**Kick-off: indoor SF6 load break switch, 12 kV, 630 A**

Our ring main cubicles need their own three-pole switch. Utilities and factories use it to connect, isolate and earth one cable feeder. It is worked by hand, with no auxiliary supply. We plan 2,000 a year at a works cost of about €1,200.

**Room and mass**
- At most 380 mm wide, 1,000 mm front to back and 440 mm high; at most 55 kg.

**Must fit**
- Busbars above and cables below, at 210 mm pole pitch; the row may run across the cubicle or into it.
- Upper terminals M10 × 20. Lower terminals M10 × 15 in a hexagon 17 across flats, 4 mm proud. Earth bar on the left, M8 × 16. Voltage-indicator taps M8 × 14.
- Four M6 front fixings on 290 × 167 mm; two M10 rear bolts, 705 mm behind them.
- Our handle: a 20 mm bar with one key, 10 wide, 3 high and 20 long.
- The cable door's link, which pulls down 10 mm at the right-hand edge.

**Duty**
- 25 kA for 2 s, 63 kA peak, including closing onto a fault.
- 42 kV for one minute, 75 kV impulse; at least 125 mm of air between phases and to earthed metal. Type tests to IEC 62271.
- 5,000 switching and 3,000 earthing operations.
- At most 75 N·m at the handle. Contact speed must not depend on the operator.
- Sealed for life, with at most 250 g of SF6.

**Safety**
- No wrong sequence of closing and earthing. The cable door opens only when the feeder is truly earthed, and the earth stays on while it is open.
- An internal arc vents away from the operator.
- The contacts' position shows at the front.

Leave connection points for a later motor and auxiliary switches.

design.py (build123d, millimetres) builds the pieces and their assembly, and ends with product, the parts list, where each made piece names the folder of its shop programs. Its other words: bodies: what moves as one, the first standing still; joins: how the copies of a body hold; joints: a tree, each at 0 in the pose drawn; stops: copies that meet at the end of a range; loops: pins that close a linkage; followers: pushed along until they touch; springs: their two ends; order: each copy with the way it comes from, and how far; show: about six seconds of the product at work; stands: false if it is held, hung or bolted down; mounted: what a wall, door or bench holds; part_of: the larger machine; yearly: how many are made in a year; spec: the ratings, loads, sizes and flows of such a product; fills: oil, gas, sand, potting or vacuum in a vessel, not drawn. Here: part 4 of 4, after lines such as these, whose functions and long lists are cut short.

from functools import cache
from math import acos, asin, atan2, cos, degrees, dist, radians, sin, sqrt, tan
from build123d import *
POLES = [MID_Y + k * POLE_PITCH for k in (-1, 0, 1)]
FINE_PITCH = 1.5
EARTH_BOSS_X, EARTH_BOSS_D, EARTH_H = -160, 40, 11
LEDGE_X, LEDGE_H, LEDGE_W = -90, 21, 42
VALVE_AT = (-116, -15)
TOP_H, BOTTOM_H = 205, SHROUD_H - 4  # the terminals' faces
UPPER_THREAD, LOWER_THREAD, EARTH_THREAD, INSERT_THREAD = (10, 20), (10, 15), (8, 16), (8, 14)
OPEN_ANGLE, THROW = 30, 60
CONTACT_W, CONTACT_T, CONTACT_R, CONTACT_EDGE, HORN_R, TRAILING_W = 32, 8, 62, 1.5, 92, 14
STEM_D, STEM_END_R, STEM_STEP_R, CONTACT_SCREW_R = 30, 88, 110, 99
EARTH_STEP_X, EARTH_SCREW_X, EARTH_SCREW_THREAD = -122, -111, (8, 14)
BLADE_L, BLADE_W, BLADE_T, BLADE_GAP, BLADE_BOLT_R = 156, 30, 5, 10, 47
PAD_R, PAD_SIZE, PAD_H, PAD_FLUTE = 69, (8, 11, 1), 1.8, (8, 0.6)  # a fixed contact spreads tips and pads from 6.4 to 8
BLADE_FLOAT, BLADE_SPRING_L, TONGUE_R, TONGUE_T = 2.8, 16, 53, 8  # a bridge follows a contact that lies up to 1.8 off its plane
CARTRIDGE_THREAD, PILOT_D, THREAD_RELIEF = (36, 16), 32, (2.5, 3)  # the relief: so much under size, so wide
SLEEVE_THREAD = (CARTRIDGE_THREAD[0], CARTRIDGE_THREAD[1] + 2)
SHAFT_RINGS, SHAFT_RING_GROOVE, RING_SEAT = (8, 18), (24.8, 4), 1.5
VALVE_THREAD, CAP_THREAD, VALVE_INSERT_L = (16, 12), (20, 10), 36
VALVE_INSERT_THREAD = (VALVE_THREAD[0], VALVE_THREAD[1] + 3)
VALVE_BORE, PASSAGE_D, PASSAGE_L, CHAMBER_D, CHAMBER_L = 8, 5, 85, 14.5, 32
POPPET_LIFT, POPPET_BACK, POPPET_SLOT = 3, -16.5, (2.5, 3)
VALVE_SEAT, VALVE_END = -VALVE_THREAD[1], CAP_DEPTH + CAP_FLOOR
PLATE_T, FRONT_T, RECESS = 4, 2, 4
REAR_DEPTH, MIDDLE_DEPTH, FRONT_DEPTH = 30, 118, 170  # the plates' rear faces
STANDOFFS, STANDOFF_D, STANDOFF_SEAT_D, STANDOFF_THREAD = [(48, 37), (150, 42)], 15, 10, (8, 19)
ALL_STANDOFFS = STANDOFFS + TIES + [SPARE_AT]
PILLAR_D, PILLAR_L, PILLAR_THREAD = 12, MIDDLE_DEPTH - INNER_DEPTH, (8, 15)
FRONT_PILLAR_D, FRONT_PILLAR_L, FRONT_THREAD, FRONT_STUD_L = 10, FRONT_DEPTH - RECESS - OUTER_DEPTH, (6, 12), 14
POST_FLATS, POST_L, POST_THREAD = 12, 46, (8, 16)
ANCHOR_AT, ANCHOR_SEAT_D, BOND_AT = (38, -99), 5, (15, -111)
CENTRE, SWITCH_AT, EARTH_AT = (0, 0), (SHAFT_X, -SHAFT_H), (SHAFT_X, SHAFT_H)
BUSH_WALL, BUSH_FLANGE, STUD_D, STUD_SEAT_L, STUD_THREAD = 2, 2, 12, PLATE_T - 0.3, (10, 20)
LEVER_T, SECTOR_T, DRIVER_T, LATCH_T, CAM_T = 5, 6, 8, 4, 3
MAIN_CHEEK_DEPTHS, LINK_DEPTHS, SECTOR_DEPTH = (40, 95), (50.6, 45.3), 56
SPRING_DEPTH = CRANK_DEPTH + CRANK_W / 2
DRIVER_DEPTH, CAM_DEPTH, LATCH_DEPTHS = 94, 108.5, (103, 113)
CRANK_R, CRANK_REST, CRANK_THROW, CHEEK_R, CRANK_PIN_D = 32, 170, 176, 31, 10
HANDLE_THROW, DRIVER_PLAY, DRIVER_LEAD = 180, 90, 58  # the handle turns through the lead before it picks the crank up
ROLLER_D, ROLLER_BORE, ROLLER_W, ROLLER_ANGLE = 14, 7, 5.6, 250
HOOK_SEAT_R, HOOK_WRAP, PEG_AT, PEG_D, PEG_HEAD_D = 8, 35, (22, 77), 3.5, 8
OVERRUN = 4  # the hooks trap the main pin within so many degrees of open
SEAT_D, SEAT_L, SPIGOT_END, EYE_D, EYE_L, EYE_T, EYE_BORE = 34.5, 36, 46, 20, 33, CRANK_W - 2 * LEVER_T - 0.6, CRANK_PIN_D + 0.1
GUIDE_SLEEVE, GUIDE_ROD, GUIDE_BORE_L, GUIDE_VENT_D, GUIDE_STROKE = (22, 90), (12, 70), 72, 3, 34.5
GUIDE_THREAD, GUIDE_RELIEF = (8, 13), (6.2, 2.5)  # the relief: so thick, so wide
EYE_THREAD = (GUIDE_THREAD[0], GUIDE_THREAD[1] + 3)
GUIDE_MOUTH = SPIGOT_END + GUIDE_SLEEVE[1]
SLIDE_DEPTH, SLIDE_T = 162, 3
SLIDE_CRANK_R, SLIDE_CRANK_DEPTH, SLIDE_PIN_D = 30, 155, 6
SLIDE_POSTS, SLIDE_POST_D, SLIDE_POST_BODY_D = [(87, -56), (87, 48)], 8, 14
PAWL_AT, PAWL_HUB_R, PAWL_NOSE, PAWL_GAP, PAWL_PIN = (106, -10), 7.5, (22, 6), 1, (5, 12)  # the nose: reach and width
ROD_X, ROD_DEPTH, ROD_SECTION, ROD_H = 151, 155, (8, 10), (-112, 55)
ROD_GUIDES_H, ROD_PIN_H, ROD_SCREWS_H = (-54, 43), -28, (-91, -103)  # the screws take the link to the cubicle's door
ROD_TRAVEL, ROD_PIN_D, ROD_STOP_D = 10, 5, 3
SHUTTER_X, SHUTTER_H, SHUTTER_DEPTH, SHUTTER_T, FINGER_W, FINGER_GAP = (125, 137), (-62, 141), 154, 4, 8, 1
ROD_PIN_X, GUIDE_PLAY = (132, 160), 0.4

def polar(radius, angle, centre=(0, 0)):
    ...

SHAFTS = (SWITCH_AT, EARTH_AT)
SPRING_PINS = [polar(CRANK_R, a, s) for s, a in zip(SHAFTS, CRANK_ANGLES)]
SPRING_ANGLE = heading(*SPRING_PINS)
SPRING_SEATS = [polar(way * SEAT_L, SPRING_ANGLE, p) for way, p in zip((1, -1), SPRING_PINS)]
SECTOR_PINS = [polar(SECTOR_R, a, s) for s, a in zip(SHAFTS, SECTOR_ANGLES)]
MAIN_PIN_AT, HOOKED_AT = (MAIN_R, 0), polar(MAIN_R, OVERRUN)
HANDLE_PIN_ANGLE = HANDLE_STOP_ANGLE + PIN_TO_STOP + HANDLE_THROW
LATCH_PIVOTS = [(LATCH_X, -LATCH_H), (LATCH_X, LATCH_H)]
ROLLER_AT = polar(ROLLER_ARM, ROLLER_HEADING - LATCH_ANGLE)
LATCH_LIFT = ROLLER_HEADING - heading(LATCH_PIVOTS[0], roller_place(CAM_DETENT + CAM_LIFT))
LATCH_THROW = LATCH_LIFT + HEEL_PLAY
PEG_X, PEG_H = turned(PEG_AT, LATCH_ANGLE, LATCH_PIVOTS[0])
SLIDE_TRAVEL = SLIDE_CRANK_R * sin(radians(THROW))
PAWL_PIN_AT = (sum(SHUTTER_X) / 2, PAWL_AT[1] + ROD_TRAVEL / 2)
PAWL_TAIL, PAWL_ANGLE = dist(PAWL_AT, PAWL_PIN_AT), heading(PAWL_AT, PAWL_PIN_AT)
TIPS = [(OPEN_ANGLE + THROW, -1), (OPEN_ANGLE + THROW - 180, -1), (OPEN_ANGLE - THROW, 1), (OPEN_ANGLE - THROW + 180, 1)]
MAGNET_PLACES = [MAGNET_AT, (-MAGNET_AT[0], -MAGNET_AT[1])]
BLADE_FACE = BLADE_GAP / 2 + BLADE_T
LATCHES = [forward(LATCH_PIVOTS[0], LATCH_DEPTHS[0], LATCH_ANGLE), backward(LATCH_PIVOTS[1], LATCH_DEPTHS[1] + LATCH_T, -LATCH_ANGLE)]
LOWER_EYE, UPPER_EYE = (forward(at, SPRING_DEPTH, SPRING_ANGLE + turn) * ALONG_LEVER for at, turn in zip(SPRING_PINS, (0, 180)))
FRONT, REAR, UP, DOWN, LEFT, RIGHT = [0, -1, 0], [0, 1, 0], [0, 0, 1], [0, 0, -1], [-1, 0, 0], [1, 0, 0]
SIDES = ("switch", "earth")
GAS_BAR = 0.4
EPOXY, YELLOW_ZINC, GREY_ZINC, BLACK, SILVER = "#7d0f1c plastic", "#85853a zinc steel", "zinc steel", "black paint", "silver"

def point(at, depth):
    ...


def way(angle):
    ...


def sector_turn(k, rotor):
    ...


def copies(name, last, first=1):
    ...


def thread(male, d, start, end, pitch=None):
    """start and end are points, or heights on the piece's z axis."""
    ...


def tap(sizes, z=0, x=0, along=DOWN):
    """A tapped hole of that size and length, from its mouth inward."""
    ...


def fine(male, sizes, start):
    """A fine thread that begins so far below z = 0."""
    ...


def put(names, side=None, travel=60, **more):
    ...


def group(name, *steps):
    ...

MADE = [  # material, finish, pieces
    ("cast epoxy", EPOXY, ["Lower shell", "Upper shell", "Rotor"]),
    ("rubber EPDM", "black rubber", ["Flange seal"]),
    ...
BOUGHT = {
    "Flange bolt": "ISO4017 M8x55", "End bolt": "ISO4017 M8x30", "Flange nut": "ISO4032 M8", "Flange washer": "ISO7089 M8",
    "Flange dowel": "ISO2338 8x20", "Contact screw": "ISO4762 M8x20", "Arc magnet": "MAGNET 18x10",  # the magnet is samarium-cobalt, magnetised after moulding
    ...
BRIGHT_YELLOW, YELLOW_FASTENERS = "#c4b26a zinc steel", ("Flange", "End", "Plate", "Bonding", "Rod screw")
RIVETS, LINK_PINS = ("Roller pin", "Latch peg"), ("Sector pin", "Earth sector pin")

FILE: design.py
LAP_THREAD = thread(False, 8, (0, CONTACT_T / 2, CONTACT_SCREW_R), (0, STEM_D / 2, CONTACT_SCREW_R))
THREADS = {
    "Insert": [tap(INSERT_THREAD)],
    "Upper stem": [tap(UPPER_THREAD, TOP_H), LAP_THREAD],
    "Lower stem": [tap(LOWER_THREAD, -BOTTOM_H), LAP_THREAD],
    "Earth stem": [tap(EARTH_THREAD, x=EARTH_BOSS_X, along=RIGHT), tap(EARTH_SCREW_THREAD, LEDGE_H - EARTH_H, x=EARTH_SCREW_X)],
    "Valve insert": [fine(False, VALVE_INSERT_THREAD, RING_SEAT)],
    "Valve body": [fine(True, VALVE_THREAD, THREAD_RELIEF[1]), thread(True, CAP_THREAD[0], VALVE_END - CAP_THREAD[1], VALVE_END, FINE_PITCH)],
    "Valve cap": [thread(False, CAP_THREAD[0], 0, CAP_THREAD[1], FINE_PITCH)],
    "Shaft sleeve": [fine(False, SLEEVE_THREAD, RING_SEAT)],
    "Seal cartridge": [fine(True, CARTRIDGE_THREAD, THREAD_RELIEF[1])],
    "Guide eye": [tap(EYE_THREAD, SPIGOT_END)],
    **{name: [thread(True, GUIDE_THREAD[0], SPIGOT_END - GUIDE_RELIEF[1], SPIGOT_END - GUIDE_THREAD[1])] for name in ("Guide rod", "Guide sleeve")},
    "Standoff": [tap(STANDOFF_THREAD, REAR_DEPTH)],
    "Pillar": [tap(PILLAR_THREAD, along=UP), tap(PILLAR_THREAD, PILLAR_L)],
    "Crank stop": [tap(STANDOFF_THREAD, -STUD_SEAT_L, along=UP), tap(STANDOFF_THREAD, PILLAR_L + STUD_SEAT_L)],
    "Middle plate": [thread(False, 8, (*BOND_AT, 0), (*BOND_AT, PLATE_T))],
    "Front pillar": [thread(True, FRONT_THREAD[0], -3, -FRONT_STUD_L), tap(FRONT_THREAD, FRONT_PILLAR_L)],
    "Fascia post": [tap(POST_THREAD, along=UP), tap(FRONT_THREAD, POST_L)],
    "Door rod": [tap((4, ROD_SECTION[0]), h, x=-ROD_SECTION[0] / 2, along=RIGHT) for h in ROD_SCREWS_H],
    **{name: [thread(True, STUD_THREAD[0], -PLATE_T - 2, -STUD_THREAD[1])] for name in ("Latch stud", "Latch pivot")},
}

PIECES = {name: {"folder": name.lower().replace(" ", "_"), "material": material, "finish": finish} for material, finish, names in MADE for name in names}
PIECES |= {name: PIECES[name] | {"threads": threads} for name, threads in THREADS.items()}
PIECES |= {name: {"bought": size} for name, size in BOUGHT.items()}
PIECES |= {name: PIECES[name] | {"finish": BRIGHT_YELLOW} for name in BOUGHT if name.startswith(YELLOW_FASTENERS)}
PIECES |= {name: PIECES[name] | {"finish": YELLOW_ZINC} for name in BOUGHT if name.startswith(("Pillar", "Fixing", "Stud"))}
PIECES |= {name: PIECES[name] | {"set": True} for name in RIVETS + LINK_PINS}
PIECES |= {name: PIECES[name] | {"material": "rubber EPDM"} for name in BOUGHT if name.endswith(" ring")}
PIECES["Lock washer"] = {"bought": "spring lock washer DIN 127 B, 8.1 x 14.8 x 2", "material": "spring steel", "finish": BRIGHT_YELLOW, "grams": 2}
PIECES["Pillar lock washer"] = PIECES["Lock washer"] | {"finish": YELLOW_ZINC}
PIECES["Contact washer"] = {"bought": "conical spring washer DIN 6796, 8.4 x 18 x 2", "material": "spring steel", "finish": "blackened steel", "grams": 3}
PIECES["Drive pin"] = {"bought": "hardened dowel pin ISO 8734, 10 x 45", "material": "bearing steel 100Cr6", "finish": "steel", "grams": 28}
PIECES["Handle pin"] = PIECES["Drive pin"] | {"bought": "hardened dowel pin ISO 8734, 8 x 40", "grams": 16}
PIECES["Main shim"] = {"bought": "shim washer DIN 988, 20 x 28 x 1", "material": "spring steel", "finish": "steel", "grams": 2.4}
PIECES["Shaft shim"] = PIECES["Latch shim"] = PIECES["Main shim"] | {"bought": "shim washer DIN 988, 16 x 22 x 1", "grams": 1.4}
PIECES["Adsorbent"] = {"bought": "molecular sieve pack 40 x 13 x 60", "finish": "white plastic", "grams": 25}

CAST_IN = [*copies("Lower stem", 3), *copies("Earth stem", 3), *copies("Insert", 10), "Valve insert-1", "Shaft sleeve-1"]
TIP_CARRIERS = [f"{name}-{k}" for name in ("Upper contact", "Lower contact", "Lower contact", "Earth contact") for k in (1, 2, 3)]
SECTORS, CHEEKS = ("Switch sector-1", "Earth sector-1"), (copies("Switch cheek", 2), copies("Earth cheek", 2))

BODIES = {
    "frame": ["Lower shell-1"],
    "rotor": [  # its blade sleeves and bolts float along it, and its three hexagons add up to 2 degrees of backlash each way
        "Rotor-1", "Rotor hub-1", *copies("Blade sleeve", 6), *copies("Blade spring", 12), *copies("Blade washer", 12),
        *copies("Blade bolt", 6), *copies("Blade nut", 6), "Drive shaft-1", "Coupling-1", "Main shaft-1", "Rear cheek-1", "Front cheek-1",
        "Output pin-1", "Main pin-1", "Slide crank-1", "Slide pin-1", "Indicator-1", "Indicator pin-1",
    ],
    "guide rod": ["Guide rod-1", "Guide eye-1"],
    "guide sleeve": ["Guide sleeve-1", "Guide eye-2"],
    "slide": ["Interlock slide-1"],
    "door rod": ["Door rod-1", "Rod pin-1", "Rod stop pin-1", *copies("Rod screw", 2)],
    "shutter": ["Socket shutter-1", "Pawl pin-1"],
    "pawl": ["Door pawl-1"],
    "poppet": ["Valve poppet-1", "Poppet ring-1"],
    "valve cap": ["Valve cap-1", "Cap ring-1"],
}
JOINS = [
    *[["Lower shell-1", name, "overmould"] for name in CAST_IN + copies("Screen ring", 3)],
    *[["Upper shell-1", name, "overmould"] for name in copies("Upper stem", 3)],
    ["Rotor-1", "Rotor hub-1", "overmould"],
    *[[f"Screen ring-{k}", f"Insert-{k}", "solder"] for k in (1, 2, 3)],
    *[[tip, contact, "braze"] for tip, contact in zip(copies("Arc tip", 12), TIP_CARRIERS)],  # by induction, not in a furnace
    *[[f"Magnet shield-{n}", name, "overmould"] for n in range(1, 7) for name in (TIP_CARRIERS[n - 1], f"Arc magnet-{n}")],
    *[[f"Stop buffer-{n}", f"Sector stop-{n}", "glue"] for n in (1, 2)],
    ["Front bearing-1", "Seal cartridge-1", "press"],
    *[[name, "Mounting plate-1", "weld"] for name in copies("Standoff", len(ALL_STANDOFFS))],  # plug welds from behind
    *[[name, "Middle plate-1", "weld"] for name in copies("Handle stop", 4)],  # ring projection welds under their feet
    *[[name, "Rear plate-1", "weld"] for name in copies("Sector stop", 2)],  # fillet welds round their feet
    *[[name, "Middle plate-1", "press"] for name in (*copies("Large bush", 3), *copies("Slide post", 2), "Anchor post-1")],
    *[[name, "Rear plate-1", "press"] for name in ("Large bush-4", *copies("Small bush", 2))],
    *[[name, "Main shaft-1", "weld"] for name in ("Rear cheek-1", "Front cheek-1")],  # fillet welds
    *[["Main pin-1", name, "press"] for name in ("Rear cheek-1", "Front cheek-1")],
    ["Output pin-1", "Rear cheek-1", "press"],
    ["Slide pin-1", "Slide crank-1", "press"],
    *[[name, "Main shaft-1", "press"] for name in ("Indicator-1", "Indicator pin-1")],
    *[[name, "Front plate-1", "weld"] for name in copies("Rod guide", 2)],  # spot welds
    ["Pawl stud-1", "Front plate-1", "weld"],  # a projection weld, in the same jig
    ["Pawl pin-1", "Socket shutter-1", "press"],
    *[[name, "Door rod-1", "press"] for name in ("Rod pin-1", "Rod stop pin-1")],
]
JOINTS = [{"name": "rotor", "type": "hinge", "on": "frame", "moves": "rotor", "at": point(CENTRE, MIDDLE_DEPTH), "axis": FRONT, "range": [-THROW, THROW]}]
LOOPS, FOLLOWERS, STOPS, BLADE_SPRINGS = [], [], [], []

for k, side in enumerate(SIDES):
    n, axle = k + 1, point(SHAFTS[k], SPRING_DEPTH)
    BODIES |= {
        f"{side} shaft": [f"{name}-{n}" for name in ("Operating shaft", "Shaft clip", "Handle pin", "Driver", "Latch cam", "Cam spacer")] + [f"Cam spacer-{n + 2}"],
        f"{side} crank": [f"{name}-{n}" for name in ("Crank hub", "Crank pin", "Drive pin")] + CHEEKS[k],
        f"{side} sector": [SECTORS[k], f"{LINK_PINS[k]}-1", f"Sector hub-{n}", f"Link clip-{n}"],
        f"{side} link": [f"Link-{n}"],
        f"{side} latch": [f"{name}-{n}" for name in ("Latch", *RIVETS)],
        f"{side} roller": [f"Latch roller-{n}"],
    }
    JOINS += [[f"{name}-{n}", cheek, "press"] for name in ("Crank hub", "Crank pin", "Drive pin") for cheek in CHEEKS[k]]
    JOINS += [[f"{LINK_PINS[k]}-1", SECTORS[k], "stake"]]
    JOINS += [[name, SECTORS[k], "press"] for name in (f"Sector hub-{n}", f"{LINK_PINS[k]}-1")]
    JOINS += [[f"{name}-{n}", f"Latch-{n}", "stake"] for name in RIVETS]
    JOINS += [[f"Handle pin-{n}", f"Operating shaft-{n}", "press"]]
    hinges = [
        ("shaft", "frame", axle, {"range": [0, HANDLE_THROW], "holds_by": [f"Latch roller-{n}", f"Latch cam-{n}"]}),
        # The hand holds a crank only while it charges the spring; at both ends the spring holds it past centre
        ("crank", "frame", axle, {"range": [0, CRANK_THROW], "holds_by": "hand"}),
        ("sector", "frame", point(SHAFTS[k], SECTOR_DEPTH), {}),
        ("link", "rotor", point(MAIN_PIN_AT, LINK_DEPTHS[k]), {}),
        ("latch", "frame", point(LATCH_PIVOTS[k], LATCH_DEPTHS[k]), {"axis": (REAR, FRONT)[k], "range": [0, LATCH_THROW]}),
        ("roller", f"{side} latch", list((LATCHES[k] * Pos(*ROLLER_AT, LATCH_T + ROLLER_W / 2)).position), {}),
    ]
    JOINTS += [{"name": f"{side} {name}", "type": "hinge", "on": on, "moves": f"{side} {name}", "at": at, "axis": REAR} | more for name, on, at, more in hinges]
    LOOPS += [{"between": [f"{side} link", f"{side} sector"], "at": point(SECTOR_PINS[k], LINK_DEPTHS[k]), "axis": REAR}]
    FOLLOWERS += [
        {"joint": f"{side} latch", "between": [f"Latch roller-{n}", f"Latch cam-{n}"], "toward": -1},
        {"joint": f"{side} crank", "between": [f"Drive pin-{n}", f"Driver-{n}"], "pushed": True},  # past dead centre the spring throws it
        {"joint": f"{side} sector", "between": [SECTORS[k], f"Drive pin-{n}"], "pushed": True},
    ]
    STOPS += [{"joint": f"{side} shaft", "at": at, "between": [f"Handle pin-{n}", f"Handle stop-{2 * k + end}"]} for end, at in ((1, 0), (2, HANDLE_THROW))]
    STOPS += [
        {"joint": f"{side} crank", "at": 0, "between": [CHEEKS[k][1], f"Crank stop-{n}"]},
        {"joint": f"{side} latch", "at": LATCH_THROW, "between": [f"Latch-{n}", f"Cam spacer-{3 - k}"]},
        {"joint": f"{side} sector", "at": sector_turn(k, (THROW, -THROW)[k]), "between": [SECTORS[k], f"Stop buffer-{n}"]},
    ]

EARTHED = {"earth shaft": HANDLE_THROW, "earth crank": CRANK_THROW} | {f"{side} sector": sector_turn(k, -THROW) for k, side in enumerate(SIDES)}
JOINTS += [
    {"name": "guide swing", "type": "hinge", "on": "switch crank", "moves": "guide rod", "at": point(SPRING_PINS[0], SPRING_DEPTH), "axis": REAR},
    {
        "name": "guide stroke", "type": "slide", "on": "guide rod", "moves": "guide sleeve", "at": list((UPPER_EYE * Pos(0, 0, GUIDE_MOUTH)).position),
        "axis": way(SPRING_ANGLE), "range": [-GUIDE_STROKE, 1],  # the cranks end this stroke, not a stop
    },
    {"name": "slide", "type": "slide", "on": "frame", "moves": "slide", "at": point(SLIDE_POSTS[0], SLIDE_DEPTH), "axis": UP, "range": [-SLIDE_TRAVEL, SLIDE_TRAVEL]},
    {
        "name": "door rod", "type": "slide", "on": "frame", "moves": "door rod", "at": point((ROD_X, 0), ROD_DEPTH),
        "axis": DOWN, "range": [0, ROD_TRAVEL], "after": EARTHED,
    },
    {
        "name": "shutter", "type": "slide", "on": "frame", "moves": "shutter", "at": point((sum(SHUTTER_X) / 2, 0), SHUTTER_DEPTH + SHUTTER_T / 2),
        "axis": DOWN, "range": [0, ROD_TRAVEL],
    },
    {"name": "pawl", "type": "hinge", "on": "frame", "moves": "pawl", "at": point(PAWL_AT, SLIDE_DEPTH), "axis": REAR, "range": [0, 2 * PAWL_ANGLE]},
    {
        "name": "valve cap", "type": "screw", "on": "frame", "moves": "valve cap", "at": point(VALVE_AT, 25),
        "axis": FRONT, "pitch": FINE_PITCH, "range": [0, 9 * 360], "comes_out": True,
    },
    {"name": "poppet", "type": "slide", "on": "frame", "moves": "poppet", "at": point(VALVE_AT, 0), "axis": REAR, "range": [0, POPPET_LIFT]},
]
LOOPS += [
    {"between": ["guide sleeve", "earth crank"], "at": point(SPRING_PINS[1], SPRING_DEPTH), "axis": REAR},
    {"between": ["slide", "rotor"], "type": "slot", "along": RIGHT, "at": point((SLIDE_CRANK_R, 0), SLIDE_DEPTH), "axis": REAR},
    {"between": ["shutter", "door rod"], "type": "slot", "along": FRONT, "at": point((ROD_PIN_X[0] + 3, ROD_PIN_H), ROD_DEPTH), "axis": RIGHT},
    {"between": ["pawl", "shutter"], "type": "slot", "along": way(PAWL_ANGLE), "at": point(PAWL_PIN_AT, SLIDE_DEPTH), "axis": REAR},
]
STOPS += [
    {"joint": "poppet", "at": 0, "between": ["Poppet ring-1", "Valve body-1"]},
    {"joint": "poppet", "at": POPPET_LIFT, "between": ["Valve poppet-1", "Valve insert-1"]},
    {"joint": "door rod", "at": 0, "between": ["Rod stop pin-1", "Rod guide-1"]},
    {"joint": "door rod", "at": ROD_TRAVEL, "between": ["Socket shutter-1", "Rod guide-2"]},
]

# Each blade floats on its bolts: the arc tips lift it off the sleeves, and its springs press it onto the fixed contacts.
for n, (out, pole) in enumerate([(out, pole) for out in (1, -1) for pole in range(3)], 1):
    blade, y = f"blade {n}", POLES[pole]
    fixed = [f"{name} contact-{pole + 1}" for name in ("Upper", "Lower", "Earth")] + copies("Arc tip", 12)[pole::3]
    tips = copies("Blade tip", 2 * n, 2 * n - 1)
    BODIES[blade] = [f"Blade-{n}", *tips]
    JOINS += [[tip, f"Blade-{n}", "braze"] for tip in tips]  # by induction, with the blade in a cooled clamp
    JOINTS += [{"name": blade, "type": "slide", "on": "rotor", "moves": blade, "at": point(CENTRE, out * BLADE_FACE - y), "axis": [0, -out, 0], "range": [0, BLADE_FLOAT]}]
    FOLLOWERS += [{"joint": blade, "between": [tips[0], *fixed], "toward": -1}]  # both ends of a blade rise together
    STOPS += [{"joint": blade, "at": at, "between": [f"Blade-{n}", stop]} for at, stop in ((0, f"Blade sleeve-{2 * pole + 1}"), (BLADE_FLOAT, "Rotor-1"))]
    BLADE_SPRINGS += [
        {"copy": f"Blade spring-{number}", "from": [blade, point(at, out * BLADE_FACE - y)], "to": ["rotor", point(at, out * (BLADE_FACE + BLADE_SPRING_L) - y)]}
        for number, at in enumerate((polar(s * BLADE_BOLT_R, OPEN_ANGLE) for s in (-1, 1)), 2 * n - 1)
    ]


def tipped(name, k, *tips):
    """A fixed contact with its arc tips brazed on; one that breaks the load then gets its magnet and shield."""
    steps = [put(f"Arc tip-{3 * t + k}", way(TIPS[t][0] + 180), 30) for t in tips]
    if tips[0] < len(MAGNET_PLACES):
        n = 3 * tips[0] + k
        steps += [put(f"Arc magnet-{n}", FRONT, 30), put(f"Magnet shield-{n}", (RIGHT, LEFT)[tips[0]], 30)]
    return group(f"{name.lower()} {k}", put(f"{name}-{k}"), *steps)


def capped_blade(n):
    """A blade with its tips brazed on; it is slid endwise through its slot in the rotor."""
    tips = [put(f"Blade tip-{2 * n - 1 + end}", way(OPEN_ANGLE + 180 * end), 20) for end in (0, 1)]
    lifted = [0, (PAD_H + 0.1) * (-1 if n <= 3 else 1), 0]
    return group(f"blade {n}", put(f"Blade-{n}"), *tips), put(f"@blade {n}", path=[lifted, [150 * v for v in way(OPEN_ANGLE)]])


def spring_crank(n):
    rear, front = CHEEKS[n - 1]
    return group(f"crank {n}", put(f"Crank hub-{n}"), put(rear, REAR), put(front, FRONT), put(f"Drive pin-{n}", FRONT))


HOUSING_ORDER = [
    put(CAST_IN), put(copies("Screen ring", 3), DOWN, 110), put("Lower shell-1", DOWN, 260),
    *[step for k in (1, 2, 3) for step in (tipped("Lower contact", k, 1, 2), put(f"@lower contact {k}", UP, 180))],
    *[put(copies(name, 6, 4), path=[[0, -30, 0], [0, 0, 180]]) for name in ("Contact washer", "Contact screw")],
    group(
        "rotor", put("Rotor hub-1"), put("Rotor-1", DOWN, 100), put(copies("Blade sleeve", 6), FRONT, 30),
        *[step for n in range(1, 7) for step in capped_blade(n)],
        *[put(copies(name, 6), FRONT, 30) for name in ("Blade spring", "Blade washer")],
        *[put(copies("Blade bolt", 6)[end::2], path=[[0, -66, 0], [out, 0, 0]]) for end, out in enumerate((-60, 60))],
        *[put(copies(name, 12, 7), REAR, 30) for name in ("Blade spring", "Blade washer")], put(copies("Blade nut", 6), REAR, 30),
        group("rear bearing", put("Rear bearing-1"), put("Rotor shim-1", FRONT)), put("@rear bearing", REAR),
    ),
    put("@rotor", UP, 120),
    put("Drive shaft-1", FRONT, 100),
    group(
        "cartridge", put("Seal cartridge-1"), put(copies("Shaft ring", 2), FRONT), put("Front bearing-1", REAR), put("Cartridge ring-1", REAR),
    ),
    put("@cartridge", FRONT, 80),
    put("Valve spring-1", FRONT),
    group("valve", put("Valve poppet-1"), put("Poppet ring-1", FRONT)),
    put("@valve", FRONT),
    group("valve body", put("Valve body-1"), put("Valve ring-1", REAR)),
    put("@valve body", FRONT),
    *[step for k in (1, 2, 3) for step in (tipped("Earth contact", k, 3), put(f"@earth contact {k}", UP))],
    put(copies("Contact washer", 9, 7), UP), put(copies("Contact screw", 9, 7), UP),
    put(["Adsorbent-1", "Flange seal-1", *copies("Flange dowel", 2)], UP, 80),
    group(
        "upper shell", put(copies("Upper stem", 3)), put("Upper shell-1", UP, 180),
        *[step for k in (1, 2, 3) for step in (tipped("Upper contact", k, 0), put(f"@upper contact {k}", DOWN, 90))],
        *[put(copies(name, 3), path=[[0, -30, 0], [0, 0, -90]]) for name in ("Contact washer", "Contact screw")],
    ),
    put("@upper shell", UP, 80),
    *[put(copies(name, 12), UP, 200) for name in ("Flange washer", "Lock washer", "Flange bolt")],
    *[
        put(copies(name, first + pair + 1, first + pair), path=[[0, 0, 30], [0, out, 0]])
        for name, first in (("Flange washer", 13), ("Lock washer", 13), ("End bolt", 1)) for pair, out in ((0, -60), (2, 60))
    ],
    put(copies("Flange washer", 28, 17), DOWN, 220), put(copies("Flange nut", 12), DOWN, 220),
    group("valve cap", put("Valve cap-1"), put("Cap ring-1", REAR)), put("@valve cap", FRONT),
]

PILLAR_FASTENERS = ("Pillar washer", "Pillar lock washer", "Pillar bolt")
MECHANISM_ORDER = [
    put("Middle plate-1"), put(copies("Handle stop", 4), FRONT),
    put([*copies("Large bush", 3), *copies("Slide post", 2), "Anchor post-1"], FRONT),
    put(copies("Front pillar", 3), FRONT), put(copies("Front washer", 3), REAR), put(copies("Front nut", 3), REAR),
    *[step for n in (1, 2) for step in (
        group(f"shaft {n}", put(f"Operating shaft-{n}"), put(f"Handle pin-{n}", way(HANDLE_PIN_ANGLE))), put(f"@shaft {n}", FRONT, 150),
    )],
    *[
        group(f"latch {n}", put(f"Latch-{n}"), put([f"Latch roller-{n}", f"Latch peg-{n}"], side), put(f"Roller pin-{n}", side))
        for n, side in ((1, FRONT), (2, REAR))
    ],
    put("Latch shim-1", REAR), put("@latch 2", REAR, 110), put([*copies("Cam spacer", 2), "Latch pivot-1", "Latch stud-1"], REAR, 120),
    put(copies("Stud washer", 2), FRONT), put(copies("Stud nut", 2), FRONT),
    put(copies("Latch cam", 2), REAR, 110), put("@latch 1", REAR, 110), put("Latch clip-1", LEFT, 25), put("Latch spring-1", RIGHT, 110),
    put(copies("Pillar", 3) + copies("Crank stop", 2), REAR, 110), *[put(copies(name, 5), FRONT) for name in PILLAR_FASTENERS],
    put("Bonding washer-1", FRONT), put("Bonding bolt-1", FRONT), put("Bonding nut-1", REAR),
    put(copies("Cam spacer", 4, 3), REAR, 110), put(copies("Driver", 2), REAR, 110),
    group(
        "spring", put("Guide sleeve-1"), put("Guide eye-2", way(SPRING_ANGLE)), put("Main spring-1", way(SPRING_ANGLE + 180), 160),
        group("guide rod", put("Guide rod-1"), put("Guide eye-1", way(SPRING_ANGLE + 180))), put("@guide rod", way(SPRING_ANGLE + 180), 100),
        spring_crank(1), put("@crank 1", DOWN), spring_crank(2), put("@crank 2", UP), put(copies("Crank pin", 2), FRONT),
    ),
    put("@spring", REAR, 110),  # a clamp holds the spring short until both cranks are on their shafts
    *[step for n in (1, 2) for step in (
        group(f"sector {n}", put(SECTORS[n - 1]), put(f"Sector hub-{n}", REAR), put(f"{LINK_PINS[n - 1]}-1", REAR)), put(f"@sector {n}", REAR),
    )],
    group(
        "main shaft", put("Main shaft-1"), put("Rear cheek-1", REAR), put("Front cheek-1", FRONT, 90), put("Output pin-1", path=[[0, -20, 0], [-60, 0, 0]]),
        put(copies("Link", 2), RIGHT), put("Main pin-1", FRONT, 130),
    ),
    put("Main shim-1", REAR), put("@main shaft", REAR, 150), put("Main shim-2", REAR), put(copies("Link clip", 2), LEFT, 15),
    group(
        "rear plate", put("Rear plate-1"), put(copies("Sector stop", 2), FRONT), put(copies("Stop buffer", 2), FRONT),
        put(["Large bush-4", *copies("Small bush", 2)], REAR),
    ),
    put("@rear plate", REAR), *[put(copies(name, 10, 6), REAR) for name in PILLAR_FASTENERS],
    put(copies("Shaft shim", 2), REAR), put(copies("Shaft clip", 2), LEFT, 25),
]

FINAL_ORDER = [
    group("mounting plate", put("Mounting plate-1"), put(copies("Standoff", len(ALL_STANDOFFS)), FRONT)),
    put("@mounting plate", FRONT), put(copies("Plate washer", 3), FRONT), put(copies("Lock washer", 19, 17), FRONT), put(copies("Plate bolt", 3), FRONT),
    put("Coupling-1", FRONT), group("mechanism", *MECHANISM_ORDER), put("@mechanism", FRONT),
    *[put(f"Fixing screw-{n}", path=[[0, -17, 0], out]) for n, out in enumerate(([-110, 0, 0], [50, 0, 0]), 1)],
    put(copies("Tie sleeve", 2), LEFT), put("Tie washer-1", FRONT), put("Pillar lock washer-11", FRONT),
    put(["Tie bolt-1", "Post stud-1"], FRONT, 130), put("Fascia post-1", FRONT),
    group("slide crank", put("Slide crank-1"), put("Slide pin-1", FRONT)), put("@slide crank", FRONT),
    put("Interlock slide-1", FRONT), put(copies("Slide clip", 2), LEFT, 15), put("Indicator-1", FRONT), put("Indicator pin-1", UP, 40),
    group(
        "front plate", put("Front plate-1"), put([*copies("Rod guide", 2), "Pawl stud-1"], REAR), put("Door pawl-1", REAR), put("Pawl clip-1", LEFT, 15),
        put("Rod spring-1", REAR), put("Door rod-1", DOWN, 200), put("Socket shutter-1", UP, 220), put("Pawl pin-1", REAR),
        put(["Rod pin-1", "Rod stop pin-1"], RIGHT), put(copies("Rod screw", 2), LEFT, 20),
    ),
    put("@front plate", FRONT), put(copies("Front screw", 3), FRONT),
]


def operation(k, making):
    """One stroke of the handle on that shaft: take up the play, charge the spring, snap over, run on to the stop."""
    shaft, crank, latch = (f"{SIDES[k]} {name}" for name in ("shaft", "crank", "latch"))
    sense = (1, -1)[k]
    free = CRANK_THROW - sector_turn(k, sense * THROW)
    lead = DRIVER_LEAD - 0.5 if making else DRIVER_LEAD - DRIVER_PLAY + 0.5
    start, tripped = (0, free) if making else (CRANK_THROW, CRANK_THROW - free)
    moves = [({shaft: start + lead}, 0.3), ({shaft: tripped + lead, crank: tripped}, 0.8)]
    for turn in range(5, THROW + 1, 5):
        rotor = turn if making else THROW - turn
        move = {f"{side} sector": sector_turn(j, sense * rotor) for j, side in enumerate(SIDES)}
        move[crank] = sector_turn(k, sense * rotor) + (free if making else 0)
        if not making and rotor < THROW / 2 + OVERRUN:
            move[latch] = LATCH_LIFT  # the returning main pin rides over the hook's ramp
        moves.append((move, 0.04))
    moves.append(({shaft: HANDLE_THROW} if making else {shaft: 0, latch: 0}, 0.4))
    return [{"move": move, "seconds": seconds, "steady": True} for move, seconds in moves]

# Circuits: three poles of 12 kV, 630 A from the upper to the lower stems, earthed through the earth stems, all in solid metal.
# The switch is worked by hand and has no auxiliary supply, so no drives, cables or harnesses.
product = {
    "name": "SF6 indoor load break switch",
    "yearly": 2000,
    "pieces": PIECES,
    "bodies": BODIES,
    "joins": JOINS,
    "joints": JOINTS,
    "loops": LOOPS,
    "followers": FOLLOWERS,
    "stops": STOPS,
    "springs": [
        {"copy": "Main spring-1", "from": ["guide rod", point(SPRING_SEATS[0], SPRING_DEPTH)], "to": ["guide sleeve", point(SPRING_SEATS[1], SPRING_DEPTH)]},
        {
            "copy": "Latch spring-1", "from": ["switch latch", point((PEG_X, PEG_H + PEG_D / 2), CAM_DEPTH + CAM_T / 2)],
            "to": ["earth latch", point((PEG_X, -PEG_H - PEG_D / 2), CAM_DEPTH + CAM_T / 2)],
        },
        {"copy": "Rod spring-1", "from": ["frame", point((ROD_X, ROD_GUIDES_H[0]), ROD_DEPTH)], "to": ["door rod", point((ROD_X, ROD_PIN_H - ROD_PIN_D / 2), ROD_DEPTH)]},
        {"copy": "Valve spring-1", "from": ["frame", point(VALVE_AT, -CHAMBER_L)], "to": ["poppet", point(VALVE_AT, POPPET_BACK)]},
        *BLADE_SPRINGS,
    ],
    "order": HOUSING_ORDER + FINAL_ORDER,
    "show": [*operation(0, True), *operation(0, False), *operation(1, True), {"move": {"door rod": ROD_TRAVEL}, "seconds": 0.5}],
    "fills": [{"in": "Lower shell-1", "of": "SF6 gas", "litres": 26}],
    "stands": False,
    "mounted": ["Mounting plate-1", "Lower shell-1"],
    "part_of": "ring main cubicle",
    "spec": {
        "size": [342, 898, 391],
        "grams": 48000,
        "volts": 12000, "amps": 630, "hz": 50, "ka": 25, "bil_kv": 75, "watts_lost": 120,  # the loss at the limit of 100 microohms a pole
        "loads": [{"in": "Lower shell-1", "bar": GAS_BAR}, *[{"joint": f"{side} shaft", "newton_metres": 75} for side in SIDES]],
        "flows": [{
            "of": "SF6 gas", "bar": GAS_BAR, "in": point(VALVE_AT, 29), "out": point(VALVE_AT, -45), "open": {"poppet": POPPET_LIFT}, "shut": {"poppet": 0},
        }],
        "mates": [["Upper stem-1", "M10"], ["Lower stem-1", "M10"], ["Earth stem-1", "M8"], ["Insert-1", "M8"]],
    },
}
